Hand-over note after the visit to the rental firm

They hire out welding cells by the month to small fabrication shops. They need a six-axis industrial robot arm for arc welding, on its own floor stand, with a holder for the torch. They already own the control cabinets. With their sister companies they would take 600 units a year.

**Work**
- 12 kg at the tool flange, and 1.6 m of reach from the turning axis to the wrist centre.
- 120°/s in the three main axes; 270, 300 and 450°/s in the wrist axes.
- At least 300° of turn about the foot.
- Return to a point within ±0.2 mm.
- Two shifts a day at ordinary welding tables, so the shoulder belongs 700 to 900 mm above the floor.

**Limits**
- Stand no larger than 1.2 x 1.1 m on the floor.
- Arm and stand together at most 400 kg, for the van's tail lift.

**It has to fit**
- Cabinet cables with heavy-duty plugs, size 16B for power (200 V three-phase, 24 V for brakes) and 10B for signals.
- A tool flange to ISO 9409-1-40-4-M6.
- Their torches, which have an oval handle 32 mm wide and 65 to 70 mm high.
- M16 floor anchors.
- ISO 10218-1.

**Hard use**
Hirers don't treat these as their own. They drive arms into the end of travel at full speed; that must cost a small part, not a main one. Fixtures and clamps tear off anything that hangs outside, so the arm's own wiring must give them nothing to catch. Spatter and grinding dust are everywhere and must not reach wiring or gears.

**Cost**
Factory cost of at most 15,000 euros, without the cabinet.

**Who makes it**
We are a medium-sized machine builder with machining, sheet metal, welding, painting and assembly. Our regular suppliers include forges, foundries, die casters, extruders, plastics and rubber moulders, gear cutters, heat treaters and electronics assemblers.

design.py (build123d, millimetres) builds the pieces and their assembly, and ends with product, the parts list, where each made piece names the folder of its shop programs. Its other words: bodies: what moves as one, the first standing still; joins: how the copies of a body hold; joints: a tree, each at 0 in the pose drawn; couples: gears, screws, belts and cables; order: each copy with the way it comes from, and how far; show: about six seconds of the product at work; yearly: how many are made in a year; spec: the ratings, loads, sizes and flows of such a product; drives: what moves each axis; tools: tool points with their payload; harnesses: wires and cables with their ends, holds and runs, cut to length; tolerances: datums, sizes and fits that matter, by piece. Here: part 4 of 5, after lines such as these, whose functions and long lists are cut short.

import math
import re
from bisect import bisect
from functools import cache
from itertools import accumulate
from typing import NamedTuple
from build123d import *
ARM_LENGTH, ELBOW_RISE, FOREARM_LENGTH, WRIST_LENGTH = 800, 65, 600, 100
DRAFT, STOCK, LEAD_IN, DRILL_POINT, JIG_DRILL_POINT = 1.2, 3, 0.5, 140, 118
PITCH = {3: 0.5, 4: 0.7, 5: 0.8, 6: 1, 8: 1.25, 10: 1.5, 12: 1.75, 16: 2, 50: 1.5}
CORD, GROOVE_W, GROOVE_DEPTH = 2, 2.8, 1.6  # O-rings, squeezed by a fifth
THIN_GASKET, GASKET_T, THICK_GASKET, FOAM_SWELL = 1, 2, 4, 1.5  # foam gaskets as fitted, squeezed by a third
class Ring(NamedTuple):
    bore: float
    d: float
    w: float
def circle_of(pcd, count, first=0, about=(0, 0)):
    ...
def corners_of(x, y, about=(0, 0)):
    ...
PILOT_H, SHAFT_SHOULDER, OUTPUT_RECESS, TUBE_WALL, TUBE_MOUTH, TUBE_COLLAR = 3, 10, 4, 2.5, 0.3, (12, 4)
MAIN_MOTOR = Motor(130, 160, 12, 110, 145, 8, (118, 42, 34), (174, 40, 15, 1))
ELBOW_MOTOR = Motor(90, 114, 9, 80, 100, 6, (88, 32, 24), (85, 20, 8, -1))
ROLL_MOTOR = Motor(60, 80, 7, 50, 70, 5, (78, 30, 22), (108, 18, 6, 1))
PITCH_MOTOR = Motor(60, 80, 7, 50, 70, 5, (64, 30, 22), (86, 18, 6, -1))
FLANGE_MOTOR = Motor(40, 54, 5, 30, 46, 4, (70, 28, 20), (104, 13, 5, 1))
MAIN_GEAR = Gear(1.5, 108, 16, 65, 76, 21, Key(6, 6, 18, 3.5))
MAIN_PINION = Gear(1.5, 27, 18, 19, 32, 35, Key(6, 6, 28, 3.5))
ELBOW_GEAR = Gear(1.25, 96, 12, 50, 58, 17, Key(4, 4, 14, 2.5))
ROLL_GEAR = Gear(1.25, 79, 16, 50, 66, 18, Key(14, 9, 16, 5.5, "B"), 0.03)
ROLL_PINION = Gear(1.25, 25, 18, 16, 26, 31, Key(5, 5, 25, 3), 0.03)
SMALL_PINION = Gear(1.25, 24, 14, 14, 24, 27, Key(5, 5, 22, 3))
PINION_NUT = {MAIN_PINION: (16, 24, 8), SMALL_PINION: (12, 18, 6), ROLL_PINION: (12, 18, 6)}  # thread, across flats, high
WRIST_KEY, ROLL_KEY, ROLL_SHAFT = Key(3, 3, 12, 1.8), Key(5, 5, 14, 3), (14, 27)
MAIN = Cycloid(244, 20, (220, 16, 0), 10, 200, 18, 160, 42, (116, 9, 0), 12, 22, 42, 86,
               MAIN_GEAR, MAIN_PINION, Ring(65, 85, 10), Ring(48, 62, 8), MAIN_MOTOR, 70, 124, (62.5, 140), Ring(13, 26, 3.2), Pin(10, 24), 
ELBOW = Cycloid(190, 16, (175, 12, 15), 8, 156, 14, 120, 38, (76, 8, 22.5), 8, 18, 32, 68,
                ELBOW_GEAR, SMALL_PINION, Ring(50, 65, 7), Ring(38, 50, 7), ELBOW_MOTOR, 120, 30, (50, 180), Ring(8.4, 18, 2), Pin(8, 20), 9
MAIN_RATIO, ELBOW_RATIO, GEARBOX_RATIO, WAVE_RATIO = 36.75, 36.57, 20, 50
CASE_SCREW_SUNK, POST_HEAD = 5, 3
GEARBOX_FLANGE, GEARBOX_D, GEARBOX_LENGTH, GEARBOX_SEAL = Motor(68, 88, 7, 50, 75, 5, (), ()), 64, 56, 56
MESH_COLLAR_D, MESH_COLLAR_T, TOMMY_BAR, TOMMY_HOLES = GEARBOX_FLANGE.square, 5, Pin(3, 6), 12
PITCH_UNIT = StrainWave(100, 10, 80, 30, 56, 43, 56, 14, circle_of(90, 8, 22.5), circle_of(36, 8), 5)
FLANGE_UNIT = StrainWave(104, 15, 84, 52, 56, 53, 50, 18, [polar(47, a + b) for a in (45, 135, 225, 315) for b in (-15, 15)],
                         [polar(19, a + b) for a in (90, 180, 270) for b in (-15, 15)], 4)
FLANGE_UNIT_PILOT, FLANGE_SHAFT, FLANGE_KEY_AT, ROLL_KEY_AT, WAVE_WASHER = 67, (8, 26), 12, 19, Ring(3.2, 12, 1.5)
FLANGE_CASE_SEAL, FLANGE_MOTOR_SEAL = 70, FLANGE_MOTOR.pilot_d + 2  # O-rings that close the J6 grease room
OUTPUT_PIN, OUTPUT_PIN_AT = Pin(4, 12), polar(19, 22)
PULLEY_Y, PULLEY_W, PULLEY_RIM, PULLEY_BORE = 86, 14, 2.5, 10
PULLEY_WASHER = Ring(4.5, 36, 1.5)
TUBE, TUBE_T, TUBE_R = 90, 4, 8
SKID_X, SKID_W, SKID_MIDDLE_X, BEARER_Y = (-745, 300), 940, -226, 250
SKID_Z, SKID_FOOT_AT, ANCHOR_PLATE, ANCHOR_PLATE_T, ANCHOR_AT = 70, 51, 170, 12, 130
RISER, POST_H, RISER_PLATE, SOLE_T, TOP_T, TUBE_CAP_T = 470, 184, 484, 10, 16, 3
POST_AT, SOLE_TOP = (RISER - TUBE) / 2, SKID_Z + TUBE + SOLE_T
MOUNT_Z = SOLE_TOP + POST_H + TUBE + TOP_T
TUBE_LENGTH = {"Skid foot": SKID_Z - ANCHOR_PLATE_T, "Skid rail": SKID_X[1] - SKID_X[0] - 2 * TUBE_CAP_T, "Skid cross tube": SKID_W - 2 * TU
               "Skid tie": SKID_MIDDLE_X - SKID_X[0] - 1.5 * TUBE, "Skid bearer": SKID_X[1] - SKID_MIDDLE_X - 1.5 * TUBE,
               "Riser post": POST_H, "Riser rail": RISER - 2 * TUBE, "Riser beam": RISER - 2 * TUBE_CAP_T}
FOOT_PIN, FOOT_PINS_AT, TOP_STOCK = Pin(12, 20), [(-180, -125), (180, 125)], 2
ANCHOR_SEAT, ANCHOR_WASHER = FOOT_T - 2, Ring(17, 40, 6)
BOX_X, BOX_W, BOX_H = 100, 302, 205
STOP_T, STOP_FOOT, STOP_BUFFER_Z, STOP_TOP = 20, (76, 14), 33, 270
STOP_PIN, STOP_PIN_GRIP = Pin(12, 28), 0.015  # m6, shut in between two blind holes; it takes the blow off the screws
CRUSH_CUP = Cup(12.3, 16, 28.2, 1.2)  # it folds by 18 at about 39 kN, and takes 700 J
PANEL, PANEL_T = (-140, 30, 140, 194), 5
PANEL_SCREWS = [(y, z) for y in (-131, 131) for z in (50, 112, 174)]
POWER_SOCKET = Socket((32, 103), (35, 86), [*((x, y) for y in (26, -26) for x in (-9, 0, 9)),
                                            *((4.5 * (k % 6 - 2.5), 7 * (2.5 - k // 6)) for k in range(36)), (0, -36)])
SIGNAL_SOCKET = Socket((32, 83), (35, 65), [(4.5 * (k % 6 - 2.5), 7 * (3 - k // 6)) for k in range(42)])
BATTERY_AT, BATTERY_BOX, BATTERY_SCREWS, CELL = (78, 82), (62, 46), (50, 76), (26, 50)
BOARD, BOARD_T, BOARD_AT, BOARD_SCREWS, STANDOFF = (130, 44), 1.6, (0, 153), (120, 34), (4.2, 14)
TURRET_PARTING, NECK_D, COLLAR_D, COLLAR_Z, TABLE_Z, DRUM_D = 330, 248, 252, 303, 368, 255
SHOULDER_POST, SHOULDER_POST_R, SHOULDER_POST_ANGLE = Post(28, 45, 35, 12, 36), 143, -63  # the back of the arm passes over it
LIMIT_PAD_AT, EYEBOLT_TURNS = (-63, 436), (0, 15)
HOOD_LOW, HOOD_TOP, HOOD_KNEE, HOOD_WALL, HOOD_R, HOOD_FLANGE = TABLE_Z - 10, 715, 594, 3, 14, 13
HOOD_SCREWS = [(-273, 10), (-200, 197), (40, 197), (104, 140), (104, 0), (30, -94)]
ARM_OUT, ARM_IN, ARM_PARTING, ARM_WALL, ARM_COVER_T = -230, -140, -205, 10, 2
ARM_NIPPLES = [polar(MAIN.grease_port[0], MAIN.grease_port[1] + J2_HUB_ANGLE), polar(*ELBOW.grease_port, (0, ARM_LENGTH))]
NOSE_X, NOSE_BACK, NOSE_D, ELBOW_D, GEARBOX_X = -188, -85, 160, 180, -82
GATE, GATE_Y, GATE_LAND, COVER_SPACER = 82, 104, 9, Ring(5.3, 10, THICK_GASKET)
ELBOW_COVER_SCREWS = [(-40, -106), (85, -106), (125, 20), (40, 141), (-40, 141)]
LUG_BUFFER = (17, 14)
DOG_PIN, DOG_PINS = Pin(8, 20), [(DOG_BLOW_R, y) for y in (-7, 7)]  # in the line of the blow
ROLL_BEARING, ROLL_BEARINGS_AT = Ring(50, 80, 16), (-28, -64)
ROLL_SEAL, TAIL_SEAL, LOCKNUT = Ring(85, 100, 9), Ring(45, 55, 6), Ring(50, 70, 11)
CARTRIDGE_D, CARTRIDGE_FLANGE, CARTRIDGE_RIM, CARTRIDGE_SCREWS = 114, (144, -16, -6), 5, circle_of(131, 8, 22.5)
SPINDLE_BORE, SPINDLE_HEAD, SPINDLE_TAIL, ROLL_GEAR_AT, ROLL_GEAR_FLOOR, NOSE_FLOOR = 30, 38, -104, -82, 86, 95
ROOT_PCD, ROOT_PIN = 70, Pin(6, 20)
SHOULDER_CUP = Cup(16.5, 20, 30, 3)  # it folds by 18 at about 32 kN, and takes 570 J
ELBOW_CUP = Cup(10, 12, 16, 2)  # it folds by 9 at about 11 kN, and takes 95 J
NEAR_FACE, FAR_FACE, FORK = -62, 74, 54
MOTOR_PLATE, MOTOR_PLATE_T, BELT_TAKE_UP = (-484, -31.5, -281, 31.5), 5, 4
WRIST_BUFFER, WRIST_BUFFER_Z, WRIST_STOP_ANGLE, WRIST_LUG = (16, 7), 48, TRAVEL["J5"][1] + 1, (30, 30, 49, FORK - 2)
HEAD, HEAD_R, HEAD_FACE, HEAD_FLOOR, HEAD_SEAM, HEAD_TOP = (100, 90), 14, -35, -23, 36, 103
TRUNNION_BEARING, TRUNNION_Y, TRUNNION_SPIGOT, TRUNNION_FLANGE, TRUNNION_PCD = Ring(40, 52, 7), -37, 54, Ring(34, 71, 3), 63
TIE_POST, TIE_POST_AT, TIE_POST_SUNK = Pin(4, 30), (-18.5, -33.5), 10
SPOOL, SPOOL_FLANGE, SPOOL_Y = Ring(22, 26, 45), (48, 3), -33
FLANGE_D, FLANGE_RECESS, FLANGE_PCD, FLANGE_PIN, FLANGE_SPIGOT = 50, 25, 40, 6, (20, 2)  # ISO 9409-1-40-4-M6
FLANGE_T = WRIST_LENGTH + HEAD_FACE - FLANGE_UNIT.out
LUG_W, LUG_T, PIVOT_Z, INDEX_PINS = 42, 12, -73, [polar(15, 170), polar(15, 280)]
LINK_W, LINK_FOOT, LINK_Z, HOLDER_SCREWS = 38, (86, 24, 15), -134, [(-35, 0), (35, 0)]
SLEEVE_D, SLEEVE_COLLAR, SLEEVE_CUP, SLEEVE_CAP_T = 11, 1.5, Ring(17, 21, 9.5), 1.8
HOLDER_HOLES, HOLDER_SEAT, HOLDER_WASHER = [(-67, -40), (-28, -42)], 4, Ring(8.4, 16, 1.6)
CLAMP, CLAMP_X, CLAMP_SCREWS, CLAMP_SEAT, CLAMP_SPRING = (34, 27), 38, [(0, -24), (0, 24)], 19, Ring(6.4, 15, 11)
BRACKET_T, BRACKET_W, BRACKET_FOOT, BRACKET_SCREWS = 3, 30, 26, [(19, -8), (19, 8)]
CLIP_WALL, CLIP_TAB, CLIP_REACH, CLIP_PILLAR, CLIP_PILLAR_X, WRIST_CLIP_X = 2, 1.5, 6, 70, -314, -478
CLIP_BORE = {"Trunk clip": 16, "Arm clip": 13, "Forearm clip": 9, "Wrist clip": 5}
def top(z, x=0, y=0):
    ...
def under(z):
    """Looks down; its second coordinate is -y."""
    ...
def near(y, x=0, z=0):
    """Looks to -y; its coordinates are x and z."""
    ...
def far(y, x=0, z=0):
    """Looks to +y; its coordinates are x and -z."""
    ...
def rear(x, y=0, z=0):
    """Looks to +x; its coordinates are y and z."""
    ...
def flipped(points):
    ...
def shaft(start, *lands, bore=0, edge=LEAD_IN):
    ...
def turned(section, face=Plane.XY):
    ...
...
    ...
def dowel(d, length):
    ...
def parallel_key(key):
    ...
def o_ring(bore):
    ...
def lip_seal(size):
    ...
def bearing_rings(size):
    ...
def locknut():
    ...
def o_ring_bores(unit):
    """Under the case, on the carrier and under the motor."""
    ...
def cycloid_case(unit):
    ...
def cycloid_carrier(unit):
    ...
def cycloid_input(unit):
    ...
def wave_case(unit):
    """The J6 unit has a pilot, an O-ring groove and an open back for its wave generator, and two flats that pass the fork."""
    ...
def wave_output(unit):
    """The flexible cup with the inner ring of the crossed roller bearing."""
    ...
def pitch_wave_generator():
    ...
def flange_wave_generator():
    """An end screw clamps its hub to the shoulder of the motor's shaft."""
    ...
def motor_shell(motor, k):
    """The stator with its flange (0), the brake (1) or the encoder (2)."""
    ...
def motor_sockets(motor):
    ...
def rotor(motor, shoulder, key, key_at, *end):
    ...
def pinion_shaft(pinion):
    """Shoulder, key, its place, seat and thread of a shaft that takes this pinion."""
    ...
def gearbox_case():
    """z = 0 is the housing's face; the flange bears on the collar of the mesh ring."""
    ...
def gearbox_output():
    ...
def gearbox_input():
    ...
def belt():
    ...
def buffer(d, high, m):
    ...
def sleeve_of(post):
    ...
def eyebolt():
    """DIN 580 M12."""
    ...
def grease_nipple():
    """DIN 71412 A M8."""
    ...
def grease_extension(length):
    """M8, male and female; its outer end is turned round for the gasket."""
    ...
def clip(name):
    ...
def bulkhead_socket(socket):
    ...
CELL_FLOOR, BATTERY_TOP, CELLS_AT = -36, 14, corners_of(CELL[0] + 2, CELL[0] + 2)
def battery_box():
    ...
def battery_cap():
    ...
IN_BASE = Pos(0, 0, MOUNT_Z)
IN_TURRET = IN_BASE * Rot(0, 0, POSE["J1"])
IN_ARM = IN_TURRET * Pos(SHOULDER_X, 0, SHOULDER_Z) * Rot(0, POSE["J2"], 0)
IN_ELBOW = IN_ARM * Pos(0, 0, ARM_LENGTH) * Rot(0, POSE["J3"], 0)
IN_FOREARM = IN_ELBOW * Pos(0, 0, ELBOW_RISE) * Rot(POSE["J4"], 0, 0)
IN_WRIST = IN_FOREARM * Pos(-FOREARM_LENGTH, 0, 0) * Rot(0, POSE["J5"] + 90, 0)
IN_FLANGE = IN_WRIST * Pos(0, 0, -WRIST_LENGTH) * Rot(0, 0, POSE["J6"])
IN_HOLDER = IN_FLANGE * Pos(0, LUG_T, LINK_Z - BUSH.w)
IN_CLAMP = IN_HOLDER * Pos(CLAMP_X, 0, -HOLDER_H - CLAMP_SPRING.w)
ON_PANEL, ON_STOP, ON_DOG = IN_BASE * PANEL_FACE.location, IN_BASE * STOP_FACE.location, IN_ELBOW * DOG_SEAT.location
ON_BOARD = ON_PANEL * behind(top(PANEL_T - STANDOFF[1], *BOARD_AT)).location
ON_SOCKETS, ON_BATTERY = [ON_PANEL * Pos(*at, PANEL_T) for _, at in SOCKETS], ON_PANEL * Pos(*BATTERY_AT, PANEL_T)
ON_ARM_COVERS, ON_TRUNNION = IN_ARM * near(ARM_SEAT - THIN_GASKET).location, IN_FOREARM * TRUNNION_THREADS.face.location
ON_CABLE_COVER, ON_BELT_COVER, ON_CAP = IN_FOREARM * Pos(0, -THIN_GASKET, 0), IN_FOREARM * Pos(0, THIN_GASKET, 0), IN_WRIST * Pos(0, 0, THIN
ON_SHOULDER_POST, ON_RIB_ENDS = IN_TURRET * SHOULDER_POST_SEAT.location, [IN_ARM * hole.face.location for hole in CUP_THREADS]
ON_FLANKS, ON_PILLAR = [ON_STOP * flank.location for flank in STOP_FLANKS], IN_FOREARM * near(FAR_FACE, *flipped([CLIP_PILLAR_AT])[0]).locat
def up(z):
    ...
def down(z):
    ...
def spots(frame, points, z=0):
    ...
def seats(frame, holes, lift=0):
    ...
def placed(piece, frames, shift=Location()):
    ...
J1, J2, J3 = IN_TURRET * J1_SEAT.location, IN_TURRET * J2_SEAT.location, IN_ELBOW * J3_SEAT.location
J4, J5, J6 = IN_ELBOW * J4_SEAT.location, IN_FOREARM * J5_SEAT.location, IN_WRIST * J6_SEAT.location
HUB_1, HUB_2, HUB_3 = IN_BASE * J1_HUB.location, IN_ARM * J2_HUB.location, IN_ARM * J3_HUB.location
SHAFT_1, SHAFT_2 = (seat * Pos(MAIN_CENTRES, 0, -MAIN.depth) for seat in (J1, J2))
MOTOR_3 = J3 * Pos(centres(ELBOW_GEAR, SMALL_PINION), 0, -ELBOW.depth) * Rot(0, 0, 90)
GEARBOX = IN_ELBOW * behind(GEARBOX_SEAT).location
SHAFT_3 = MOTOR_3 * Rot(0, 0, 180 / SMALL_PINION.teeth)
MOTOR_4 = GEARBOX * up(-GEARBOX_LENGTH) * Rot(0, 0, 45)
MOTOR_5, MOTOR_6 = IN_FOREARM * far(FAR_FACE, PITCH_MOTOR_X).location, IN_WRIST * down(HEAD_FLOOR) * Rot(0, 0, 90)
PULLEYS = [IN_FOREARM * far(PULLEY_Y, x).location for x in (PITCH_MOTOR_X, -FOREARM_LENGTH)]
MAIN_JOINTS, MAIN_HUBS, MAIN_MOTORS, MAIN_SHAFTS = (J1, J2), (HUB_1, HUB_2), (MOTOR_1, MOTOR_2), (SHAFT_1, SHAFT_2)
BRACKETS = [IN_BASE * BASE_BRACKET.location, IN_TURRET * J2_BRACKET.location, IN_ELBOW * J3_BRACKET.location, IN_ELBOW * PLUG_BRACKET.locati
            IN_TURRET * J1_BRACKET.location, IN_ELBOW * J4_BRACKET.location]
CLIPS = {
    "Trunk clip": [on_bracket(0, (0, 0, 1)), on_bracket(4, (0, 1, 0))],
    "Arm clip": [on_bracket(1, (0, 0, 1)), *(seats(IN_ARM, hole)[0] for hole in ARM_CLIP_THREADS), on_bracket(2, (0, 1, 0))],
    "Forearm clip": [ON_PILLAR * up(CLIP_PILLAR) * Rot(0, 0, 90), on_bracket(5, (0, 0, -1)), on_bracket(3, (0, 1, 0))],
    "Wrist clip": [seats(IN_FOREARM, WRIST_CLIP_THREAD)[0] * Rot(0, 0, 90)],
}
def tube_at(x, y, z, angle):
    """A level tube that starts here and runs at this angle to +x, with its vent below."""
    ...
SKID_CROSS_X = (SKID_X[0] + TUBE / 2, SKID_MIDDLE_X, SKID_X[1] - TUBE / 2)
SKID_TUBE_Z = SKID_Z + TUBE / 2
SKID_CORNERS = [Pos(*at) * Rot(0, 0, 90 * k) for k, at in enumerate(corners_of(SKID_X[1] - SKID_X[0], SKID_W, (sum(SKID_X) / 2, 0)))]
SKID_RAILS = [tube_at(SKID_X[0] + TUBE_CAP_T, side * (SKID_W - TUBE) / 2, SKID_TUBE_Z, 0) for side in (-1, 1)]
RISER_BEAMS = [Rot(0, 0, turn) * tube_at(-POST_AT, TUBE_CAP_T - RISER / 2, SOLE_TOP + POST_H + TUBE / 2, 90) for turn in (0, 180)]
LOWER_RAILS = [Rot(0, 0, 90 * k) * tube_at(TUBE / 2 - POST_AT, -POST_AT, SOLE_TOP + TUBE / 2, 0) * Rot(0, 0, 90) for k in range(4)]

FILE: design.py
TUBE_ENDS = [(f"{name}-{k}", start * end) for name, starts in (("Skid rail", SKID_RAILS), ("Riser beam", RISER_BEAMS))
             for k, start in enumerate(starts, 1) for end in (Rot(180, 0, 0), up(TUBE_LENGTH[name]))]

if __name__ == "__main__":
    main_outer, main_inner = bearing_rings(MAIN.bearing)
    thin_outer, thin_inner = bearing_rings(ELBOW.bearing)
    roll_outer, roll_inner = bearing_rings(ROLL_BEARING)
    trunnion_outer, trunnion_inner = bearing_rings(TRUNNION_BEARING)
    roll_bearings = [J4 * up(z) for z in ROLL_BEARINGS_AT]
    main_face, small_face, roll_face = (SHAFT_SHOULDER + pinion.length for pinion in (MAIN_PINION, SMALL_PINION, ROLL_PINION))
    main_hub_holes = seats(IN_BASE, J1_HUB_HOLES) + seats(IN_ARM, J2_HUB_HOLES)
    clamping_holes = [*seats(IN_BASE, WELL_HOLES), *spots(IN_ARM * near(SHOULDER_FLOOR).location, flipped(ARM_CLAMPING[0].at)), *seats(IN_ARM, ARM_CLAMPING[1])]

    def gear_key(gear, z):
        return key_place(gear.key, gear.bore, z).location

    assembly = Compound(children=[
        *placed(make_skid_rail(), SKID_RAILS),  # Skid rail
        *placed(make_skid_cross_tube(), [tube_at(x, TUBE - SKID_W / 2, SKID_TUBE_Z, 90) for x in SKID_CROSS_X]),  # Skid cross tube
        tube_at(SKID_X[0] + TUBE, 0, SKID_TUBE_Z, 0) * make_skid_tie(),  # Skid tie-1
        *placed(make_skid_bearer(), [tube_at(SKID_MIDDLE_X + TUBE / 2, side * BEARER_Y, SKID_TUBE_Z, 0) for side in (-1, 1)]),  # Skid bearer
        *placed(make_skid_foot(), SKID_CORNERS, Pos(SKID_FOOT_AT, SKID_FOOT_AT, ANCHOR_PLATE_T)),  # Skid foot
        *placed(make_anchor_plate(), SKID_CORNERS, Pos(ANCHOR_PLATE / 2, ANCHOR_PLATE / 2, 0)),  # Anchor plate
        up(SKID_Z + TUBE) * make_riser_sole(),  # Riser sole-1
        *placed(make_riser_post(), [Rot(0, 0, 90 * k) * Pos(-POST_AT, -POST_AT, SOLE_TOP) for k in range(4)]),  # Riser post
        *placed(make_riser_rail(), [*LOWER_RAILS, *(up(POST_H) * rail for rail in LOWER_RAILS[::2])]),  # Riser rail
        *placed(make_riser_beam(), RISER_BEAMS),  # Riser beam
        *placed(make_tube_cap(), [end for _, end in TUBE_ENDS]),  # Tube cap
        up(MOUNT_Z - TOP_T) * make_riser_top(),  # Riser top-1
        *placed(dowel(*FOOT_PIN), spots(IN_BASE, FOOT_PINS_AT, -FOOT_PIN.length / 2)),  # Foot pin

        IN_BASE * make_base(),  # Base-1
        *placed(ring(ANCHOR_WASHER), seats(IN_BASE, ANCHOR_HOLES)),  # Anchor washer
        *placed(screw("Anchor bolt"), seats(IN_BASE, ANCHOR_HOLES, ANCHOR_WASHER.w)),  # Anchor bolt
        *placed(screw("Earth bolt"), seats(IN_BASE, EARTH_BOLT_THREAD)),  # Earth bolt
        *placed(turned(shaft(-10, (WELL_HOLES.d + 1, 0), (13, 2))), clamping_holes),  # Hole plug
        ON_STOP * make_stop_block(),  # Stop block-1
        *placed(screw("Stop block screw"), seats(ON_STOP, STOP_HOLES)),  # Stop block screw

        ON_STOP * far(-STOP_PIN.length / 2, 0, STOP_T / 2).location * dowel(STOP_PIN.d + STOP_PIN_GRIP, STOP_PIN.length),  # Stop block pin-1
        *placed(make_crush_cup(), ON_FLANKS),  # Crush cup
        *placed(screw("Crush cup screw"), ON_FLANKS, up(CRUSH_CUP.floor)),  # Crush cup screw
        IN_BASE * squeezed(rear(BOX_X), GASKET_T) * make_panel_gasket(),  # Panel gasket-1
        ON_PANEL * make_connector_panel(),  # Connector panel-1
        *placed(screw("Panel screw"), spots(ON_PANEL, PANEL_SCREWS, PANEL_T)),  # Panel screw
        ON_SOCKETS[0] * bulkhead_socket(POWER_SOCKET),  # Power socket-1
        ON_SOCKETS[1] * bulkhead_socket(SIGNAL_SOCKET),  # Signal socket-1
        *placed(screw("Socket screw"), seats(ON_PANEL, SOCKET_THREADS, 4)),  # Socket screw
        ON_BATTERY * battery_box(),  # Battery box-1
        *placed(screw("Battery box screw"), seats(ON_PANEL, BATTERY_THREADS, 3)),  # Battery box screw
        *placed(dowel(*CELL), spots(ON_BATTERY, CELLS_AT, CELL_FLOOR)),  # Cell
        ON_BATTERY * up(BATTERY_TOP) * battery_cap(),  # Battery cap-1
        ON_BATTERY * up(BATTERY_TOP + 4) * screw("Battery cap screw"),  # Battery cap screw-1
        *placed(ring(Ring(3, *STANDOFF)), seats(ON_PANEL, STANDOFF_HOLES), down(0)),  # Standoff
        ON_BOARD * make_encoder_board(),  # Encoder board-1
        *placed(screw("Board screw"), spots(ON_BOARD, corners_of(*BOARD_SCREWS), BOARD_T)),  # Board screw
        ON_PANEL * Pos(*EARTH_AT) * down(0) * screw("Earth screw"),  # Earth screw-1

        IN_TURRET * make_turret(),  # Turret-1
        *placed(eyebolt(), [seat * Rot(0, 0, turn) for seat, turn in zip(seats(IN_TURRET, EYEBOLT_THREADS), EYEBOLT_TURNS)]),  # Eyebolt
        ON_SHOULDER_POST * make_shoulder_post(),  # Shoulder post-1
        ON_SHOULDER_POST * ring(sleeve_of(SHOULDER_POST), LEAD_IN),  # Shoulder buffer-1
        *placed(screw("Shoulder buffer screw"), seats(ON_SHOULDER_POST, post_hole(SHOULDER_POST))),  # Shoulder buffer screw
        IN_TURRET * squeezed(top(TABLE_Z), GASKET_T) * make_hood_gasket(),  # Hood gasket-1
        IN_TURRET * up(GASKET_T) * make_hood(),  # Hood-1
        *placed(screw("Hood screw"), spots(IN_TURRET, HOOD_SCREWS, TABLE_Z + GASKET_T + HOOD_WALL)),  # Hood screw

        *placed(cycloid_case(MAIN), MAIN_JOINTS),  # Main reducer case
        *placed(cycloid_carrier(MAIN), MAIN_HUBS, up(-MAIN.out)),  # Main reducer carrier
        *placed(cycloid_input(MAIN), MAIN_JOINTS),  # Main reducer input
        *placed(make_main_centre_gear(), MAIN_JOINTS, down(-MAIN.gear_at)),  # Main centre gear
        *placed(parallel_key(MAIN_GEAR.key), MAIN_JOINTS, gear_key(MAIN_GEAR, -MAIN.gear_at - MAIN_GEAR.length / 2)),  # Main gear key
        *placed(main_outer, MAIN_JOINTS, down(-gear_floor(MAIN))),  # Main bearing outer
        *placed(main_inner, MAIN_JOINTS, down(-gear_floor(MAIN))),  # Main bearing inner
        *placed(lip_seal(MAIN.seal), MAIN_JOINTS, up(-seal_floor(MAIN))),  # Main tube seal
        *placed(make_main_cable_tube(), MAIN_HUBS, up(-MAIN.out)),  # Main cable tube
        *placed(o_ring(o_ring_bores(MAIN)[0]), MAIN_JOINTS, in_groove(under(0.05 - MAIN.spigot))),  # Main case seal
        *placed(o_ring(o_ring_bores(MAIN)[1]), MAIN_HUBS, in_groove(top(0))),  # Main carrier seal
        *placed(screw("Main case screw"), [p for j in MAIN_JOINTS for p in spots(j, circle_of(*MAIN.case_screws))],
                up(MAIN.flange_t - CASE_SCREW_SUNK)),  # Main case screw
        *placed(dowel(*MAIN.pin), MAIN_HUBS, Pos(*carrier_pin(MAIN), -MAIN.pin.length / 2)),  # Main carrier pin
        *placed(ring(MAIN.washer), main_hub_holes),  # Main carrier washer
        *placed(screw("Main carrier screw"), main_hub_holes, up(MAIN.washer.w)),  # Main carrier screw
        *placed(motor_shell(MAIN_MOTOR, 0), MAIN_MOTORS),  # Main motor stator
        *placed(motor_shell(MAIN_MOTOR, 1), MAIN_MOTORS),  # Main motor brake
        *placed(motor_shell(MAIN_MOTOR, 2), MAIN_MOTORS),  # Main motor encoder
        *placed(motor_sockets(MAIN_MOTOR), MAIN_MOTORS),  # Main motor sockets
        *placed(rotor(MAIN_MOTOR, *pinion_shaft(MAIN_PINION)), MAIN_SHAFTS),  # Main motor rotor
        *placed(make_main_pinion(), MAIN_SHAFTS, down(main_face)),  # Main pinion
        *placed(parallel_key(MAIN_PINION.key), MAIN_SHAFTS, gear_key(MAIN_PINION, main_face - MAIN_PINION.length / 2)),  # Main pinion key
        *placed(thin_nut(*PINION_NUT[MAIN_PINION]), MAIN_SHAFTS, up(main_face)),  # Main pinion nut
        *placed(o_ring(o_ring_bores(MAIN)[2]), MAIN_MOTORS, in_groove(top(0))),  # Main motor seal
        *placed(screw("Main motor screw"), [p for m in MAIN_MOTORS for p in spots(m, motor_screws(MAIN_MOTOR), -MAIN_MOTOR.flange_t)], down(0)),  # Main motor screw
        *placed(screw("Vent plug"), seats(IN_TURRET, vent_hole(MAIN, J1_BACK)) + seats(IN_TURRET, vent_hole(MAIN, J2_BACK))
                + seats(IN_ELBOW, vent_hole(ELBOW, J3_BACK)) + seats(IN_ELBOW, J4_VENT)),  # Vent plug

        IN_ARM * make_upper_arm(),  # Upper arm-1
        IN_ARM * squeezed(near(ARM_SEAT), THIN_GASKET) * make_lower_arm_gasket(),  # Lower arm gasket-1
        IN_ARM * squeezed(near(ARM_SEAT), THIN_GASKET) * make_upper_arm_gasket(),  # Upper arm gasket-1
        ON_ARM_COVERS * make_lower_arm_cover(),  # Lower arm cover-1
        ON_ARM_COVERS * make_upper_arm_cover(),  # Upper arm cover-1
        *placed(screw("Arm cover screw"), seats(IN_ARM, ARM_COVER_THREADS, THIN_GASKET + ARM_COVER_T)),  # Arm cover screw
        seats(IN_ARM, NIPPLE_SEATS[0])[0] * grease_extension(EXTENSION_LENGTHS[0]),  # Short grease extension-1
        seats(IN_ARM, NIPPLE_SEATS[1])[0] * grease_extension(EXTENSION_LENGTHS[1]),  # Long grease extension-1
        *placed(grease_nipple(), spots(ON_ARM_COVERS, ARM_NIPPLES)),  # Grease nipple
        *placed(grease_nipple(), seats(IN_BASE, J1_GREASE_INLET, LEAD_IN) + seats(IN_ELBOW, J4_GREASE_INLET)),  # Grease nipple
        *placed(make_shoulder_crush_cup(), ON_RIB_ENDS[:2]),  # Shoulder crush cup
        *placed(screw("Arm cup screw"), ON_RIB_ENDS[:2], up(SHOULDER_CUP.floor)),  # Arm cup screw
        *placed(make_elbow_crush_cup(), ON_RIB_ENDS[2:]),  # Elbow crush cup
        *placed(screw("Arm cup screw"), ON_RIB_ENDS[2:], up(ELBOW_CUP.floor)),  # Arm cup screw
        *placed(screw("Arm earth screw"), seats(IN_ARM, ARM_EARTH_THREAD)),  # Arm earth screw

        IN_ELBOW * make_elbow_housing(),  # Elbow housing-1
        IN_ELBOW * squeezed(near(ELBOW_COVER_FACE), THICK_GASKET) * make_elbow_gasket(),  # Elbow gasket-1
        IN_ELBOW * squeezed(rear(NOSE_BACK, 0, ELBOW_RISE), THICK_GASKET) * make_gate_gasket(),  # Gate gasket-1
        *placed(ring(COVER_SPACER), spots(IN_ELBOW * near(ELBOW_COVER_FACE).location, ELBOW_COVER_SCREWS)),  # Cover spacer
        IN_ELBOW * make_elbow_cover(),  # Elbow cover-1
        *placed(screw("Elbow cover screw"), seats(IN_ELBOW, ELBOW_COVER_HOLES)),  # Elbow cover screw
        *placed(screw("Feeder screw"), seats(IN_ELBOW, FEEDER_THREADS)),  # Feeder screw
        *placed(screw("Limit dog bolt"), seats(IN_ELBOW, STOP_BOLT_THREAD)),  # Limit dog bolt
        seats(IN_ELBOW, LUG_THREADS)[0] * buffer(*LUG_BUFFER, 6),  # Lug buffer-1
        ON_DOG * make_stop_dog(),  # Stop dog-1
        *placed(dowel(*DOG_PIN), spots(ON_DOG, DOG_PINS, -DOG_PIN.length / 2)),  # Stop dog pin
        *placed(screw("Stop dog screw"), seats(ON_DOG, DOG_HOLE)),  # Stop dog screw
        J3 * cycloid_case(ELBOW),  # Elbow reducer case-1
        HUB_3 * up(-ELBOW.out) * cycloid_carrier(ELBOW),  # Elbow reducer carrier-1
        J3 * cycloid_input(ELBOW),  # Elbow reducer input-1
        J3 * down(-ELBOW.gear_at) * make_elbow_centre_gear(),  # Elbow centre gear-1
        J3 * gear_key(ELBOW_GEAR, -ELBOW.gear_at - ELBOW_GEAR.length / 2) * parallel_key(ELBOW_GEAR.key),  # Elbow gear key-1
        J3 * down(-gear_floor(ELBOW)) * thin_outer,  # Thin bearing outer-1
        J3 * down(-gear_floor(ELBOW)) * thin_inner,  # Thin bearing inner-1
        J3 * up(-seal_floor(ELBOW)) * lip_seal(ELBOW.seal),  # Elbow tube seal-1
        HUB_3 * up(-ELBOW.out) * make_elbow_cable_tube(),  # Elbow cable tube-1
        J3 * in_groove(under(0.05 - ELBOW.spigot)) * o_ring(o_ring_bores(ELBOW)[0]),  # Elbow case seal-1
        HUB_3 * in_groove(top(0)) * o_ring(o_ring_bores(ELBOW)[1]),  # Elbow carrier seal-1
        *placed(screw("Elbow case screw"), spots(J3, circle_of(*ELBOW.case_screws), ELBOW.flange_t - CASE_SCREW_SUNK)),  # Elbow case screw
        HUB_3 * Pos(*carrier_pin(ELBOW), -ELBOW.pin.length / 2) * dowel(*ELBOW.pin),  # Elbow carrier pin-1
        *placed(ring(ELBOW.washer), seats(IN_ARM, J3_HUB_HOLES)),  # Elbow carrier washer
        *placed(screw("Elbow carrier screw"), seats(IN_ARM, J3_HUB_HOLES, ELBOW.washer.w)),  # Elbow carrier screw
        MOTOR_3 * motor_shell(ELBOW_MOTOR, 0),  # Elbow motor stator-1
        MOTOR_3 * motor_shell(ELBOW_MOTOR, 1),  # Elbow motor brake-1
        MOTOR_3 * motor_shell(ELBOW_MOTOR, 2),  # Elbow motor encoder-1
        MOTOR_3 * motor_sockets(ELBOW_MOTOR),  # Elbow motor sockets-1
        SHAFT_3 * rotor(ELBOW_MOTOR, *pinion_shaft(SMALL_PINION)),  # Elbow motor rotor-1
        SHAFT_3 * down(small_face) * make_small_pinion(),  # Small pinion-1
        SHAFT_3 * gear_key(SMALL_PINION, small_face - SMALL_PINION.length / 2) * parallel_key(SMALL_PINION.key),  # Small pinion key-1
        SHAFT_3 * up(small_face) * thin_nut(*PINION_NUT[SMALL_PINION]),  # Small pinion nut-1
        MOTOR_3 * in_groove(top(0)) * o_ring(o_ring_bores(ELBOW)[2]),  # Elbow motor seal-1
        *placed(screw("Elbow motor screw"), spots(MOTOR_3, motor_screws(ELBOW_MOTOR), -ELBOW_MOTOR.flange_t), down(0)),  # Elbow motor screw

        J4 * make_roll_cartridge(),  # Roll cartridge-1
        *placed(screw("Cartridge screw"), seats(J4, CARTRIDGE_HOLES)),  # Cartridge screw
        J4 * in_groove(top(CARTRIDGE_FLANGE[1])) * o_ring(CARTRIDGE_D),  # Cartridge seal-1
        *placed(roll_outer, roll_bearings),  # Roll bearing outer
        *placed(roll_inner, roll_bearings),  # Roll bearing inner
        roll_bearings[1] * up(ROLL_BEARING.w) * make_bearing_spacer(),  # Bearing spacer-1
        J4 * down(CARTRIDGE_RIM) * lip_seal(ROLL_SEAL),  # Roll seal-1
        J4 * up(-NOSE_FLOOR - TAIL_SEAL.w) * lip_seal(TAIL_SEAL),  # Tail seal-1
        J4 * make_roll_spindle(),  # Roll spindle-1
        *placed(dowel(*ROOT_PIN), seats(J4, ROOT_PIN_HOLE, -ROOT_PIN.length / 2)),  # Forearm pin
        *placed(screw("Forearm bolt"), seats(J4, ROOT_BOLT_HOLES)),  # Forearm bolt
        J4 * up(ROLL_GEAR_AT) * make_roll_gear(),  # Roll gear-1
        J4 * gear_key(ROLL_GEAR, ROLL_GEAR_AT + ROLL_GEAR.length / 2) * parallel_key(ROLL_GEAR.key),  # Roll gear key-1
        J4 * up(ROLL_GEAR_AT - LOCKNUT.w) * locknut(),  # Locknut-1
        GEARBOX * gearbox_case(),  # Gearbox case-1
        GEARBOX * gearbox_output(),  # Gearbox output-1
        GEARBOX * down(roll_face) * make_roll_pinion(),  # Roll pinion-1
        GEARBOX * gear_key(ROLL_PINION, roll_face - ROLL_PINION.length / 2) * parallel_key(ROLL_PINION.key),  # Roll pinion key-1
        GEARBOX * up(roll_face) * thin_nut(*PINION_NUT[ROLL_PINION]),  # Roll pinion nut-1
        IN_ELBOW * MESH_RING_SEAT.location * make_mesh_ring(),  # Mesh ring-1
        MOTOR_4 * up(10) * gearbox_input(),  # Gearbox input-1
        GEARBOX * in_groove(top(-MESH_COLLAR_T)) * o_ring(GEARBOX_SEAL),  # Gearbox seal-1
        IN_ELBOW * in_groove(MESH_RING_SEAT) * o_ring(GEARBOX_SEAL),  # Gearbox seal-2
        *placed(screw("Gearbox screw"), spots(GEARBOX, motor_screws(GEARBOX_FLANGE), -MESH_COLLAR_T - GEARBOX_FLANGE.flange_t), down(0)),  # Gearbox screw
        MOTOR_4 * motor_shell(ROLL_MOTOR, 0),  # Roll motor stator-1
        MOTOR_4 * motor_shell(ROLL_MOTOR, 1),  # Roll motor brake-1
        MOTOR_4 * motor_shell(ROLL_MOTOR, 2),  # Roll motor encoder-1
        MOTOR_4 * motor_sockets(ROLL_MOTOR),  # Roll motor sockets-1
        MOTOR_4 * rotor(ROLL_MOTOR, PILOT_H, ROLL_KEY, ROLL_KEY_AT, ROLL_SHAFT),  # Roll motor rotor-1
        MOTOR_4 * key_place(ROLL_KEY, ROLL_SHAFT[0], ROLL_KEY_AT).location * parallel_key(ROLL_KEY),  # Roll motor key-1
        *placed(screw("Roll motor screw"), spots(MOTOR_4, motor_screws(ROLL_MOTOR), -ROLL_MOTOR.flange_t), down(0)),  # Roll motor screw

        IN_FOREARM * make_forearm(),  # Forearm-1
        *placed(screw("Spindle screw"), [seats(IN_FOREARM, hole)[0] for hole in ROOT_HOLES]),  # Spindle screw
        *placed(make_zero_pointer(), seats(IN_FOREARM, POINTER_HOLE)),  # Zero pointer
        IN_FOREARM * near(FORK, -FOREARM_LENGTH, WRIST_BUFFER_Z).location * buffer(*WRIST_BUFFER, 8),  # Stop buffer-1
        IN_FOREARM * squeezed(near(NEAR_FACE), THIN_GASKET) * make_cable_cover_gasket(),  # Cable cover gasket-1
        ON_CABLE_COVER * make_cable_cover(),  # Cable cover-1
        *placed(screw("Cable cover screw"), seats(ON_CABLE_COVER, CABLE_COVER_HOLES)),  # Cable cover screw
        IN_FOREARM * squeezed(far(FAR_FACE), THIN_GASKET) * make_belt_cover_gasket(),  # Belt cover gasket-1
        ON_BELT_COVER * make_belt_cover(),  # Belt cover-1
        *placed(screw("Belt cover screw"), seats(ON_BELT_COVER, BELT_COVER_HOLES)),  # Belt cover screw
        IN_FOREARM * MOTOR_PLATE_FACE.location * make_motor_plate(),  # Motor plate-1
        *placed(screw("Motor plate screw"), seats(IN_FOREARM, MOTOR_PLATE_THREADS, MOTOR_PLATE_T)),  # Motor plate screw
        MOTOR_5 * motor_shell(PITCH_MOTOR, 0),  # Pitch motor stator-1
        MOTOR_5 * motor_shell(PITCH_MOTOR, 1),  # Pitch motor brake-1
        MOTOR_5 * motor_shell(PITCH_MOTOR, 2),  # Pitch motor encoder-1
        MOTOR_5 * motor_sockets(PITCH_MOTOR),  # Pitch motor sockets-1
        MOTOR_5 * rotor(PITCH_MOTOR, MOTOR_PULLEY_AT, WRIST_KEY, MOTOR_PULLEY_AT + PULLEY_SHAFT / 2,
                        (PULLEY_BORE, MOTOR_PULLEY_AT + PULLEY_SHAFT)),  # Pitch motor rotor-1
        *placed(screw("Pitch motor screw"), spots(MOTOR_5, motor_screws(PITCH_MOTOR), -PITCH_MOTOR.flange_t), down(0)),  # Pitch motor screw
        PULLEYS[0] * make_motor_pulley(),  # Motor pulley-1
        PULLEYS[1] * make_wrist_pulley(),  # Wrist pulley-1
        *placed(make_pulley_washer(), PULLEYS, up(PULLEY_W)),  # Pulley washer
        *placed(screw("Pulley screw"), PULLEYS, up(PULLEY_W + PULLEY_WASHER.w)),  # Pulley screw
        *placed(parallel_key(WRIST_KEY), PULLEYS, key_place(WRIST_KEY, PULLEY_BORE, PULLEY_SHAFT / 2).location),  # Wrist key
        *placed(parallel_key(WRIST_KEY), [MOTOR_6], key_place(WRIST_KEY, FLANGE_SHAFT[0], FLANGE_KEY_AT).location),  # Wrist key
        PULLEYS[1] * up(PULLEY_RIM + 1) * belt(),  # Belt-1
        J5 * wave_case(PITCH_UNIT),  # Pitch reducer case-1
        J5 * pitch_wave_generator(),  # Pitch wave generator-1
        IN_WRIST * J5_HUB.location * up(-PITCH_UNIT.out) * wave_output(PITCH_UNIT),  # Pitch reducer output-1
        *placed(screw("Pitch case screw"), seats(IN_FOREARM, PITCH_CASE_THREADS, PITCH_UNIT.flange_t)),  # Pitch case screw

        IN_WRIST * make_wrist_head(),  # Wrist head-1
        *placed(screw("Pitch output screw"), seats(IN_WRIST, HEAD_HUB_HOLES)),  # Pitch output screw
        ON_TRUNNION * make_trunnion(),  # Trunnion-1
        *placed(screw("Trunnion screw"), seats(IN_FOREARM, TRUNNION_THREADS, TRUNNION_FLANGE.w)),  # Trunnion screw
        ON_TRUNNION * up(TRUNNION_TIP) * trunnion_outer,  # Trunnion bearing outer-1
        ON_TRUNNION * up(TRUNNION_TIP) * trunnion_inner,  # Trunnion bearing inner-1

        IN_WRIST * Pos(*TIE_POST_AT, HEAD_SEAM - TIE_POST_SUNK) * dowel(*TIE_POST),  # Tie post-1
        IN_WRIST * near(SPOOL_Y).location * make_cable_spool(),  # Cable spool-1
        IN_WRIST * squeezed(top(HEAD_SEAM), THIN_GASKET) * make_wrist_cap_gasket(),  # Wrist cap gasket-1
        ON_CAP * make_wrist_cap(),  # Wrist cap-1
        *placed(screw("Wrist cap screw"), seats(ON_CAP, CAP_HOLES)),  # Wrist cap screw
        MOTOR_6 * motor_shell(FLANGE_MOTOR, 0),  # Flange motor stator-1
        MOTOR_6 * motor_shell(FLANGE_MOTOR, 1),  # Flange motor brake-1
        MOTOR_6 * motor_shell(FLANGE_MOTOR, 2),  # Flange motor encoder-1
        MOTOR_6 * motor_sockets(FLANGE_MOTOR),  # Flange motor sockets-1
        MOTOR_6 * rotor(FLANGE_MOTOR, WAVE_HUB[0], WRIST_KEY, FLANGE_KEY_AT, FLANGE_SHAFT),  # Flange motor rotor-1
        *placed(screw("Flange motor screw"), spots(MOTOR_6, motor_screws(FLANGE_MOTOR), -FLANGE_MOTOR.flange_t), down(0)),  # Flange motor screw
        MOTOR_6 * in_groove(top(0)) * o_ring(FLANGE_MOTOR_SEAL),  # Flange motor seal-1
        J6 * wave_case(FLANGE_UNIT),  # Flange reducer case-1
        J6 * in_groove(under(0)) * o_ring(FLANGE_CASE_SEAL),  # Flange case seal-1
        J6 * Rot(0, 0, 90) * flange_wave_generator(),  # Flange wave generator-1
        MOTOR_6 * up(WAVE_HUB[1]) * ring(WAVE_WASHER),  # Wave generator washer-1
        MOTOR_6 * up(WAVE_HUB[1] + WAVE_WASHER.w) * screw("Wave generator screw"),  # Wave generator screw-1
        IN_FLANGE * down(FLANGE_T + FLANGE_UNIT.out) * wave_output(FLANGE_UNIT),  # Flange reducer output-1
        *placed(screw("Flange case screw"), spots(J6, FLANGE_UNIT.case_screws, FLANGE_UNIT.flange_t)),  # Flange case screw
        IN_FLANGE * make_tool_flange(),  # Tool flange-1
        *placed(screw("Tool flange screw"), seats(IN_FLANGE, FLANGE_HOLES)),  # Tool flange screw
        IN_FLANGE * down(FLANGE_T + OUTPUT_PIN.length / 2) * Pos(*OUTPUT_PIN_AT) * dowel(*OUTPUT_PIN),  # Output pin-1

        IN_FLANGE * make_tool_adapter(),  # Tool adapter-1
        IN_FLANGE * Pos(FLANGE_PCD / 2, 0, -6) * dowel(FLANGE_PIN, 12),  # Flange pin-1
        *placed(screw("Adapter screw"), seats(IN_FLANGE, ADAPTER_HOLES)),  # Adapter screw
        IN_FLANGE * make_bracket_lug(),  # Bracket lug-1
        *placed(screw("Lug screw"), seats(IN_FLANGE, LUG_HOLES)),  # Lug screw
        IN_FLANGE * make_bracket_link(),  # Bracket link-1
        *placed(screw("Pivot screw"), seats(IN_FLANGE, PIVOT_HOLE)),  # Pivot screw
        *placed(dowel(4, 20), spots(IN_FLANGE * near(16, 0, PIVOT_Z).location, INDEX_PINS)),  # Index pin
        *placed(make_insulating_bush(), spots(IN_HOLDER, HOLDER_SCREWS)),  # Insulating bush
        IN_HOLDER * make_torch_holder(),  # Torch holder-1
        *placed(make_insulating_sleeve(), seats(IN_HOLDER, HOLDER_SCREW_HOLES)),  # Insulating sleeve
        *placed(ring(HOLDER_WASHER), seats(IN_HOLDER, HOLDER_SCREW_HOLES, SLEEVE_COLLAR)),  # Holder washer
        *placed(screw("Holder screw"), seats(IN_HOLDER, HOLDER_SCREW_HOLES, SLEEVE_COLLAR + HOLDER_WASHER.w)),  # Holder screw
        *placed(dowel(SLEEVE_CUP.bore + 0.4, SLEEVE_CAP_T), seats(IN_HOLDER, HOLDER_SCREW_HOLES, SLEEVE_CUP.w - SLEEVE_CAP_T)),  # Sleeve cap
        *placed(ring(CLAMP_SPRING, 1.5), spots(IN_CLAMP, CLAMP_SCREWS)),  # Clamp cushion
        IN_CLAMP * make_clamp_cap(),  # Clamp cap-1
        *placed(screw("Clamp screw"), seats(IN_CLAMP, CLAMP_HOLES)),  # Clamp screw

        *placed(make_long_bracket(), BRACKETS[:4]),  # Long bracket
        *placed(make_short_bracket(), BRACKETS[4:]),  # Short bracket
        *placed(screw("Panel bracket screw"), spots(BRACKETS[0], BRACKET_SCREWS, BRACKET_T)),  # Panel bracket screw
        *placed(screw("Bracket screw"), [p for frame in BRACKETS[1:] for p in spots(frame, BRACKET_SCREWS, BRACKET_T)]),  # Bracket screw
        ON_PILLAR * clip_pillar(),  # Clip pillar-1
        *placed(clip("Trunk clip"), CLIPS["Trunk clip"]),  # Trunk clip
        *placed(clip("Arm clip"), CLIPS["Arm clip"]),  # Arm clip
        *placed(clip("Forearm clip"), CLIPS["Forearm clip"]),  # Forearm clip
        *placed(clip("Wrist clip"), CLIPS["Wrist clip"]),  # Wrist clip
        *placed(screw("Clip screw"), [frame for frames in CLIPS.values() for frame in frames], up(CLIP_TAB)),  # Clip screw
    ])


# ================================================================ the product

def point(frame, *xyz):
    return [round(v, 3) for v in (frame * Pos(*(xyz or (0, 0, 0)))).position]


def way(frame, *xyz):
    return [round(v, 6) for v in (frame * Pos(*(xyz or (0, 0, 1)))).position - frame.position]


def batch(name, count, k=1):
    """The k-th set of so many copies."""
    return [f"{name}-{(k - 1) * count + n + 1}" for n in range(count)]


def each(k, *names):
    return [f"{name}-{k}" for name in names]


def made(material, finish, *names):
    return {name: {"folder": name.lower().replace(" ", "_"), "material": material, "finish": finish} for name in names}


def threads(m, points, start, end, male=False):
    return [{"male": male, "d": m, "pitch": PITCH[m], "from": [x, y, start], "to": [x, y, end]} for x, y in points]


def stud(m, start, end):
    return threads(m, [(0, 0)], start, end, male=True)


def bought(name, finish, grams, material="steel", **more):
    return {"bought": name, "finish": finish, "material": material, "grams": grams, **more}


def pinion_stud(pinion):
    *_, (_, start), (m, end) = pinion_shaft(pinion)
    return stud(m, start, end)


def motor_pieces(size, rating, grams, **rotor_threads):
    name = f"AC servo motor 200 V {rating} with shaft seal, spring-applied brake and absolute encoder"
    return {f"{size} motor stator": bought(name, "black paint", 0.55 * grams), f"{size} motor brake": bought(name, "black paint", 0.17 * grams),
            f"{size} motor encoder": bought(name, "#c0281e plastic", 0.04 * grams, "PBT-GF30"),
            f"{size} motor sockets": bought(name, "black plastic", 0.01 * grams, "PBT-GF30 V0"),
            f"{size} motor rotor": bought(name, "steel", 0.23 * grams, **rotor_threads)}


def bearing_pieces(size, name, grams):
    return {f"{size} bearing outer": bought(name, "steel", grams / 2), f"{size} bearing inner": bought(name, "steel", grams / 2)}


def seal_piece(size):
    return bought(f"radial shaft seal DIN 3760 {size.bore} x {size.d} x {size.w} NBR", "black rubber", size.d // 4, "rubber NBR")


def key_piece(key):
    return bought(f"parallel key DIN 6885 {key.form} {key.w} x {key.h} x {key.length}", "steel", round(key.w * key.h * key.length * 0.0075, 1))


def pin_piece(pin):
    return {"bought": f"ISO2338 {pin.d}x{pin.length}"}


def ring_piece(kind, size, finish, density=7.85, material="steel"):
    grams = math.pi / 4 * (size.d ** 2 - size.bore ** 2) * size.w * density / 1000
    return bought(f"{kind} {size.bore} x {size.d} x {size.w}", finish, round(grams, 1), material)


def cycloid_pieces(size, unit, rating, grams):
    name = f"hollow two-stage cycloidal reducer {rating} with angular contact main bearings"
    return {f"{size} reducer case": bought(name, YELLOW, 0.25 * grams), f"{size} reducer input": bought(name, "steel", 0.06 * grams),
            f"{size} reducer carrier": bought(name, "blackened steel", 0.69 * grams,
                                              threads=threads(unit.out_m, circle_of(*unit.out_screws), unit.out, unit.out - MAIN_TAP)),
            f"{size} gear key": key_piece(unit.gear.key), f"{size} tube seal": seal_piece(unit.seal), f"{size} carrier pin": pin_piece(unit.pin),
            f"{size} carrier washer": ring_piece("hardened washer", unit.washer, "blackened steel"),
            **{f"{size} {where} seal": {"bought": f"ORING {bore}x{CORD}"} for where, bore in zip(("case", "carrier", "motor"), o_ring_bores(unit))}}


def wave_pieces(size, unit, name, grams, **input_threads):
    return {f"{size} reducer case": bought(name, "blackened steel", 0.55 * grams), f"{size} wave generator": bought(name, "steel", 0.12 * grams, **input_threads),
            f"{size} reducer output": bought(name, "blackened steel", 0.33 * grams, threads=threads(unit.out_m, unit.out_screws, unit.out, unit.out - WAVE_TAP))}


YELLOW, GREY = "#e6bd1c paint", "#74777b paint"
GEARBOX_NAME = f"planetary gearbox size 70 {GEARBOX_RATIO}:1, 3 arcmin, with tapered roller bearings for 3200 N radial"
PIECES = {
    **made("mild steel S235", GREY, *TUBE_LENGTH, "Tube cap", "Riser sole", "Riser top", "Anchor plate"),
    **made("ductile iron", YELLOW, "Base"),  # its rim takes the blow of the J1 stop
    **made("cast iron", YELLOW, "Turret"),
    # The foundry heat-treats these castings to T6 before they are machined
    **made("aluminium A356", YELLOW, "Upper arm", "Elbow housing", "Elbow cover", "Forearm", "Cable cover", "Belt cover", "Wrist head", "Wrist cap"),
    **made("aluminium 5052-H32", YELLOW, "Lower arm cover", "Upper arm cover"),
    **made("ABS V0", YELLOW, "Hood"),
    **made("mild steel S235", "black paint", "Connector panel"),
    **made("mild steel S235", "zinc steel", "Motor plate", "Long bracket", "Short bracket", "Pulley washer"),
    **made("wear steel 450 HB", YELLOW, "Stop block"),
    **made("structural steel S355", YELLOW, "Stop dog"),
    **made("mild steel S235", "blackened steel", "Crush cup"),
    **made("mild steel S235", YELLOW, "Shoulder crush cup", "Elbow crush cup"),
    # Closed-cell EPDM with one self-adhesive side, drawn unsqueezed
    **made("foam", "black rubber", "Panel gasket", "Hood gasket", "Lower arm gasket", "Upper arm gasket", "Elbow gasket", "Gate gasket", "Cable cover gasket",
           "Belt cover gasket", "Wrist cap gasket"),
    **made("FR4", "green", "Encoder board"),
    # Ahead of the reducers, which divide their play by 37: only the bores are ground after hardening, and the flanks stay as hobbed
    **made("case-hardening steel 16MnCr5", "steel", "Main centre gear", "Elbow centre gear", "Main pinion", "Small pinion"),
    # The last stage of J4 has a 0.3 case of 60 HRC. Its bores are ground true to the pitch circle, in place of grinding the flanks
    **made("case-hardening steel 16MnCr5", "steel", "Roll gear", "Roll pinion"),
    **made("alloy steel 42CrMo4", "blackened steel", "Shoulder post"),
    **made("steel C45", "blackened steel", "Main cable tube", "Elbow cable tube", "Roll cartridge", "Roll spindle", "Bearing spacer", "Mesh ring",
           "Trunnion", "Tool flange", "Zero pointer"),
    **made("aluminium 7075-T6", "aluminium", "Motor pulley", "Wrist pulley"),
    **made("aluminium 6061-T6", "aluminium", "Tool adapter", "Bracket lug", "Bracket link", "Torch holder", "Clamp cap", "Cable spool"),
    **made("phenolic laminate", "black plastic", "Insulating bush", "Insulating sleeve"),
    **{name: {"bought": size, "finish": YELLOW if name in ("Arm cover screw", "Stop dog screw") else "blackened steel"} for name, size in SCREWS.items()},
    **cycloid_pieces("Main", MAIN, f"980 N m {MAIN_RATIO}:1", 14600),
    **cycloid_pieces("Elbow", ELBOW, f"265 N m {ELBOW_RATIO}:1", 7500),
    # Both strain wave units are greased for life. That of J5 comes sealed; at J6 two O-rings, the motor's shaft seal and the threadlocker
    # on the motor's screws close the open back.
    **wave_pieces("Pitch", PITCH_UNIT, f"flat strain wave reducer size 25 {WAVE_RATIO}:1 with input shaft and crossed roller bearing", 1200,
                  threads=threads(4, [(0, 0)], -WRIST_PULLEY_AT - PULLEY_SHAFT, SHAFT_TAP - WRIST_PULLEY_AT - PULLEY_SHAFT)),
    **wave_pieces("Flange", FLANGE_UNIT, f"strain wave reducer size 20 {WAVE_RATIO}:1 with crossed roller bearing", 1500),
    **motor_pieces("Main", "1.5 kW 7.2 N m", 8000, threads=pinion_stud(MAIN_PINION)),
    **motor_pieces("Elbow", "750 W 2.4 N m", 3400, threads=pinion_stud(SMALL_PINION)),
    **motor_pieces("Roll", "400 W 1.27 N m", 1700),
    **motor_pieces("Pitch", "200 W 0.64 N m", 1300, threads=threads(4, [(0, 0)], MOTOR_PULLEY_AT + PULLEY_SHAFT, MOTOR_PULLEY_AT + PULLEY_SHAFT - SHAFT_TAP)),
    **motor_pieces("Flange", "150 W 0.48 N m", 850, threads=threads(3, [(0, 0)], FLANGE_SHAFT[1], FLANGE_SHAFT[1] - SHORT_TAP)),
    "Gearbox case": bought(GEARBOX_NAME, "blackened steel", 950,
                           threads=threads(ROLL_MOTOR.screw, circle_of(ROLL_MOTOR.pcd, 4), -GEARBOX_LENGTH, 9 - GEARBOX_LENGTH)),
    "Gearbox output": bought(GEARBOX_NAME, "steel", 380, threads=pinion_stud(ROLL_PINION)), "Gearbox input": bought(GEARBOX_NAME, "steel", 55),
    **bearing_pieces("Main", "ball bearing 6813, 65 x 85 x 10", 130),
    **bearing_pieces("Thin", "ball bearing 6810-2RS, 50 x 65 x 7", 52),
    **bearing_pieces("Trunnion", "ball bearing 6808-2RS, 40 x 52 x 7", 33),
    **bearing_pieces("Roll", "angular contact ball bearing 7010, 50 x 80 x 16", 260),
    "Roll seal": seal_piece(ROLL_SEAL), "Tail seal": seal_piece(TAIL_SEAL), "Gearbox seal": {"bought": f"ORING {GEARBOX_SEAL}x{CORD}"},
    "Flange case seal": {"bought": f"ORING {FLANGE_CASE_SEAL}x{CORD}"}, "Flange motor seal": {"bought": f"ORING {FLANGE_MOTOR_SEAL}x{CORD}"},
    "Cartridge seal": {"bought": f"ORING {CARTRIDGE_D}x{CORD}"}, "Roll motor key": key_piece(ROLL_KEY),
    "Main pinion key": key_piece(MAIN_PINION.key), "Small pinion key": key_piece(SMALL_PINION.key),
    "Roll gear key": key_piece(ROLL_GEAR.key), "Roll pinion key": key_piece(ROLL_PINION.key), "Wrist key": key_piece(WRIST_KEY),
    **{f"{size} pinion nut": bought(f"all-metal self-locking thin nut M{m}", "steel", grams, threads=threads(m, [(0, 0)], 0, high))
       for size, (m, _, high), grams in (("Main", PINION_NUT[MAIN_PINION], 20), ("Small", PINION_NUT[SMALL_PINION], 9), ("Roll", PINION_NUT[ROLL_PINION], 9))},
    "Locknut": bought("self-locking bearing locknut KM 10, M50 x 1.5", "steel", 140, threads=threads(LOCKNUT.bore, [(0, 0)], 0, LOCKNUT.w)),
    "Belt": bought("toothed belt HTD 475-5M-9", "black rubber", 18, "rubber CR"),
    "Anchor washer": bought("heavy washer DIN 7349 17 x 40 x 6", "blackened steel", 48),
    "Wave generator washer": ring_piece("shaft end washer", WAVE_WASHER, "steel"), "Cover spacer": ring_piece("spacer", COVER_SPACER, "zinc steel"),
    "Shoulder buffer": ring_piece("urethane buffer sleeve", sleeve_of(SHOULDER_POST), "black rubber", 1.2, "TPU"),
    "Stop buffer": bought("steel stop pin 16 x 7 with a urethane tyre and an M8 stud", "black rubber", 11, threads=stud(8, 0, -STUD)),
    "Lug buffer": bought("rubber buffer 17 x 14 with M6 stud", "black rubber", 9, threads=stud(6, 0, -STUD)),
    "Sleeve cap": bought("silicone blanking cap for a 17 mm hole", "black rubber", 0.5, "silicone"),
    "Stop block pin": bought(f"hardened dowel pin ISO 8734 {STOP_PIN.d} m6 x {STOP_PIN.length}", "steel", 24),
    "Clip pillar": bought(f"hexagon pillar M5 x {CLIP_PILLAR}, male and female", "zinc steel", 46,
                          threads=stud(5, 0, -STUD) + threads(5, [(0, 0)], CLIP_PILLAR, CLIP_PILLAR - WAVE_TAP)),
    "Hole plug": bought("rubber blanking plug for an 8 mm hole", "black rubber", 1, "rubber NBR"),
    "Eyebolt": bought("eyebolt DIN 580 M12", "blackened steel", 180, threads=stud(12, 0, -20)),
    "Grease nipple": bought("grease nipple DIN 71412 A M8", "blackened steel", 4, threads=stud(8, 0, -5.5)),
    **{f"{size} grease extension": bought(f"hexagon grease nipple extension M8 x {length}, male and female", "blackened steel", round(0.75 * length),
                                          threads=stud(8, 0, -STUD) + threads(8, [(0, 0)], length, length - SHORT_TAP))
       for size, length in zip(("Short", "Long"), EXTENSION_LENGTHS)},
    "Power socket": bought("heavy-duty bulkhead socket size 16B, male crimp contacts 250 V: 6 of 40 A, 36 of 10 A and a leading earth contact",
                           "dark grey paint", 260, "aluminium"),
    "Signal socket": bought("heavy-duty bulkhead socket size 10B, 42 female solder contacts", "dark grey paint", 190, "aluminium"),
    "Battery box": bought("panel battery box for 4 C cells with spring contacts, 6 V", "black plastic", 90, "ABS",
                          threads=threads(4, [(0, 0)], BATTERY_TOP, BATTERY_TOP - SHAFT_TAP)),
    "Battery cap": bought("cap with contacts for the battery box", "black plastic", 18, "ABS"),
    "Cell": bought("alkaline cell LR14 1.5 V", "steel", 66),
    "Standoff": {"bought": f"STANDOFF M3x{STANDOFF[1]}"}, "Flange pin": {"bought": "ISO2338 6x12"}, "Index pin": {"bought": "ISO2338 4x20"},
    "Stop dog pin": pin_piece(DOG_PIN), "Foot pin": pin_piece(FOOT_PIN), "Forearm pin": pin_piece(ROOT_PIN), "Output pin": pin_piece(OUTPUT_PIN),
    "Tie post": pin_piece(TIE_POST), "Holder washer": {"bought": "ISO7089 M8"},
    "Clamp cushion": bought("hollow rubber cushion 15 x 11", "black rubber", 2, "rubber NBR"),
    **{name: bought(f"rubber-lined P-clip {bore} mm", "zinc steel", bore) for name, bore in CLIP_BORE.items()},
}
PIECES["Roll spindle"]["threads"] = stud(LOCKNUT.bore, *SPINDLE_THREAD)


def motor_case(size, k=1):
    return each(k, *(f"{size} motor {part}" for part in ("stator", "brake", "encoder", "sockets")))


def whole_motor(size, k=1):
    return [*motor_case(size, k), f"{size} motor rotor-{k}"]


# size, its copy, reducer, bearing, pinion, frames of the housing and of the motor's shaft
MAIN_AXES = {"J1": ("Main", 1, MAIN, "Main", "Main", J1, SHAFT_1), "J2": ("Main", 2, MAIN, "Main", "Main", J2, SHAFT_2),
             "J3": ("Elbow", 1, ELBOW, "Thin", "Small", J3, SHAFT_3)}


def housing_side(axis):
    size, k, unit, bearing, *_ = MAIN_AXES[axis]
    return [*each(k, f"{size} reducer case", f"{size} case seal", f"{size} tube seal", f"{size} motor seal", f"{bearing} bearing outer"),
            *motor_case(size, k), *batch(f"{size} case screw", unit.case_screws[1], k), *batch(f"{size} motor screw", 4, k), f"Vent plug-{axis[1]}"]


def carrier_side(axis):
    size, k, unit, *_ = MAIN_AXES[axis]
    return [*each(k, f"{size} reducer carrier", f"{size} carrier seal", f"{size} cable tube", f"{size} carrier pin"),
            *batch(f"{size} carrier washer", unit.out_screws[1], k), *batch(f"{size} carrier screw", unit.out_screws[1], k)]


def running_bodies(axis):
    size, k, _, bearing, pinion, *_ = MAIN_AXES[axis]
    return {f"{axis} centre gear": each(k, f"{size} reducer input", f"{size} centre gear", f"{size} gear key", f"{bearing} bearing inner"),
            f"{axis} rotor": each(k, f"{size} motor rotor", f"{pinion} pinion", f"{pinion} pinion key", f"{pinion} pinion nut")}


CLIP_COPIES = [copy for name, frames in CLIPS.items() for copy in batch(name, len(frames))]
BRACKET_COPIES = batch("Long bracket", 4) + batch("Short bracket", 2)
ARM_CUPS = batch("Shoulder crush cup", 2) + batch("Elbow crush cup", 2)
BASE_PLUGS = batch("Hole plug", len(WELL_HOLES.at))
ARM_PLUGS = batch("Hole plug", sum(len(holes.at) for holes in (WELL_HOLES, *ARM_CLAMPING)))[len(BASE_PLUGS):]


def clipped(*copies):
    """These clips, each with its screw."""
    return [copy for clip_copy in copies for copy in (clip_copy, f"Clip screw-{CLIP_COPIES.index(clip_copy) + 1}")]


def bracketed(*places):
    """The brackets at these places, each with its screws."""
    return [copy for k in places for copy in (BRACKET_COPIES[k], *(batch("Bracket screw", 2, k) if k else batch("Panel bracket screw", 2)))]


BODIES = {
    "base": ["Base-1", *carrier_side("J1")],
    "turret": [*each(1, "Turret", "Hood", "Hood gasket", "Shoulder post", "Shoulder buffer", "Shoulder buffer screw"), *housing_side("J1"), *housing_side("J2"),
               *batch("Eyebolt", 2), *batch("Hood screw", len(HOOD_SCREWS)), *bracketed(1, 4), *clipped("Trunk clip-2", "Arm clip-1")],
    "upper arm": [*each(1, "Upper arm", "Lower arm cover", "Upper arm cover", "Lower arm gasket", "Upper arm gasket", "Arm earth screw"),
                  *carrier_side("J2"), *carrier_side("J3"), *batch("Arm cover screw", 13), *ARM_PLUGS, *clipped("Arm clip-2", "Arm clip-3"),
                  *each(1, "Short grease extension", "Long grease extension"), *batch("Grease nipple", 2), *ARM_CUPS, *batch("Arm cup screw", 4)],
    "elbow": [*each(1, "Elbow housing", "Elbow cover", "Elbow gasket", "Gate gasket", "Limit dog bolt", "Lug buffer", "Stop dog", "Stop dog screw",
                    "Roll cartridge", "Cartridge seal", "Roll seal", "Tail seal", "Mesh ring", "Gearbox case"), *batch("Gearbox seal", 2),
              *each(4, "Grease nipple", "Vent plug"), *housing_side("J3"), *motor_case("Roll"), *batch("Feeder screw", 2), *batch("Stop dog pin", 2),
              *batch("Elbow cover screw", len(ELBOW_COVER_SCREWS)), *batch("Cover spacer", len(ELBOW_COVER_SCREWS)),
              *batch("Cartridge screw", 8), *batch("Roll bearing outer", 2), *batch("Gearbox screw", 4), *batch("Roll motor screw", 4),
              *bracketed(2, 3, 5), *clipped("Arm clip-4", "Forearm clip-2", "Forearm clip-3")],
    "forearm": [*each(1, "Forearm", "Forearm pin", "Roll spindle", "Bearing spacer", "Roll gear", "Roll gear key", "Locknut", "Zero pointer", "Stop buffer",
                      "Cable cover", "Cable cover gasket", "Belt cover", "Belt cover gasket", "Motor plate", "Clip pillar", "Belt", "Pitch reducer case",
                      "Trunnion", "Trunnion bearing inner"), *motor_case("Pitch"), *batch("Roll bearing inner", 2), *batch("Forearm bolt", 8),
                *batch("Spindle screw", 3), *batch("Cable cover screw", 6), *batch("Belt cover screw", 6), *batch("Motor plate screw", 4),
                *batch("Pitch motor screw", 4), *batch("Pitch case screw", 8), *batch("Trunnion screw", 4), *clipped("Forearm clip-1", "Wrist clip-1")],
    "wrist": [*each(1, "Wrist head", "Wrist cap", "Wrist cap gasket", "Tie post", "Trunnion bearing outer", "Pitch reducer output", "Flange reducer case"),
              "Cable spool-1", *motor_case("Flange"), *batch("Pitch output screw", 8), *batch("Wrist cap screw", 4), *batch("Flange motor screw", 4),
              *batch("Flange case screw", 8), *each(1, "Flange case seal", "Flange motor seal")],
    "flange": [*each(1, "Tool flange", "Flange reducer output", "Output pin", "Tool adapter", "Flange pin", "Bracket lug", "Bracket link", "Pivot screw",
                     "Torch holder", "Clamp cap"), *batch("Tool flange screw", 6), *batch("Adapter screw", 4),
               *(copy for name in ("Lug screw", "Index pin", "Insulating bush", "Insulating sleeve", "Holder washer", "Holder screw", "Sleeve cap",
                                   "Clamp cushion", "Clamp screw") for copy in batch(name, 2))],
    **running_bodies("J1"), **running_bodies("J2"), **running_bodies("J3"),
    "J4 pinion": each(1, "Gearbox output", "Roll pinion", "Roll pinion key", "Roll pinion nut"),
    "J4 rotor": ["Roll motor rotor-1", "Gearbox input-1", "Roll motor key-1"],
    "J5 pulley": ["Pitch wave generator-1", "Wrist pulley-1", *each(2, "Wrist key", "Pulley washer", "Pulley screw")],
    "J5 rotor": each(1, "Pitch motor rotor", "Motor pulley", "Wrist key", "Pulley washer", "Pulley screw"),
    "J6 rotor": [*each(1, "Flange motor rotor", "Flange wave generator", "Wave generator washer", "Wave generator screw"), "Wrist key-3"],
}
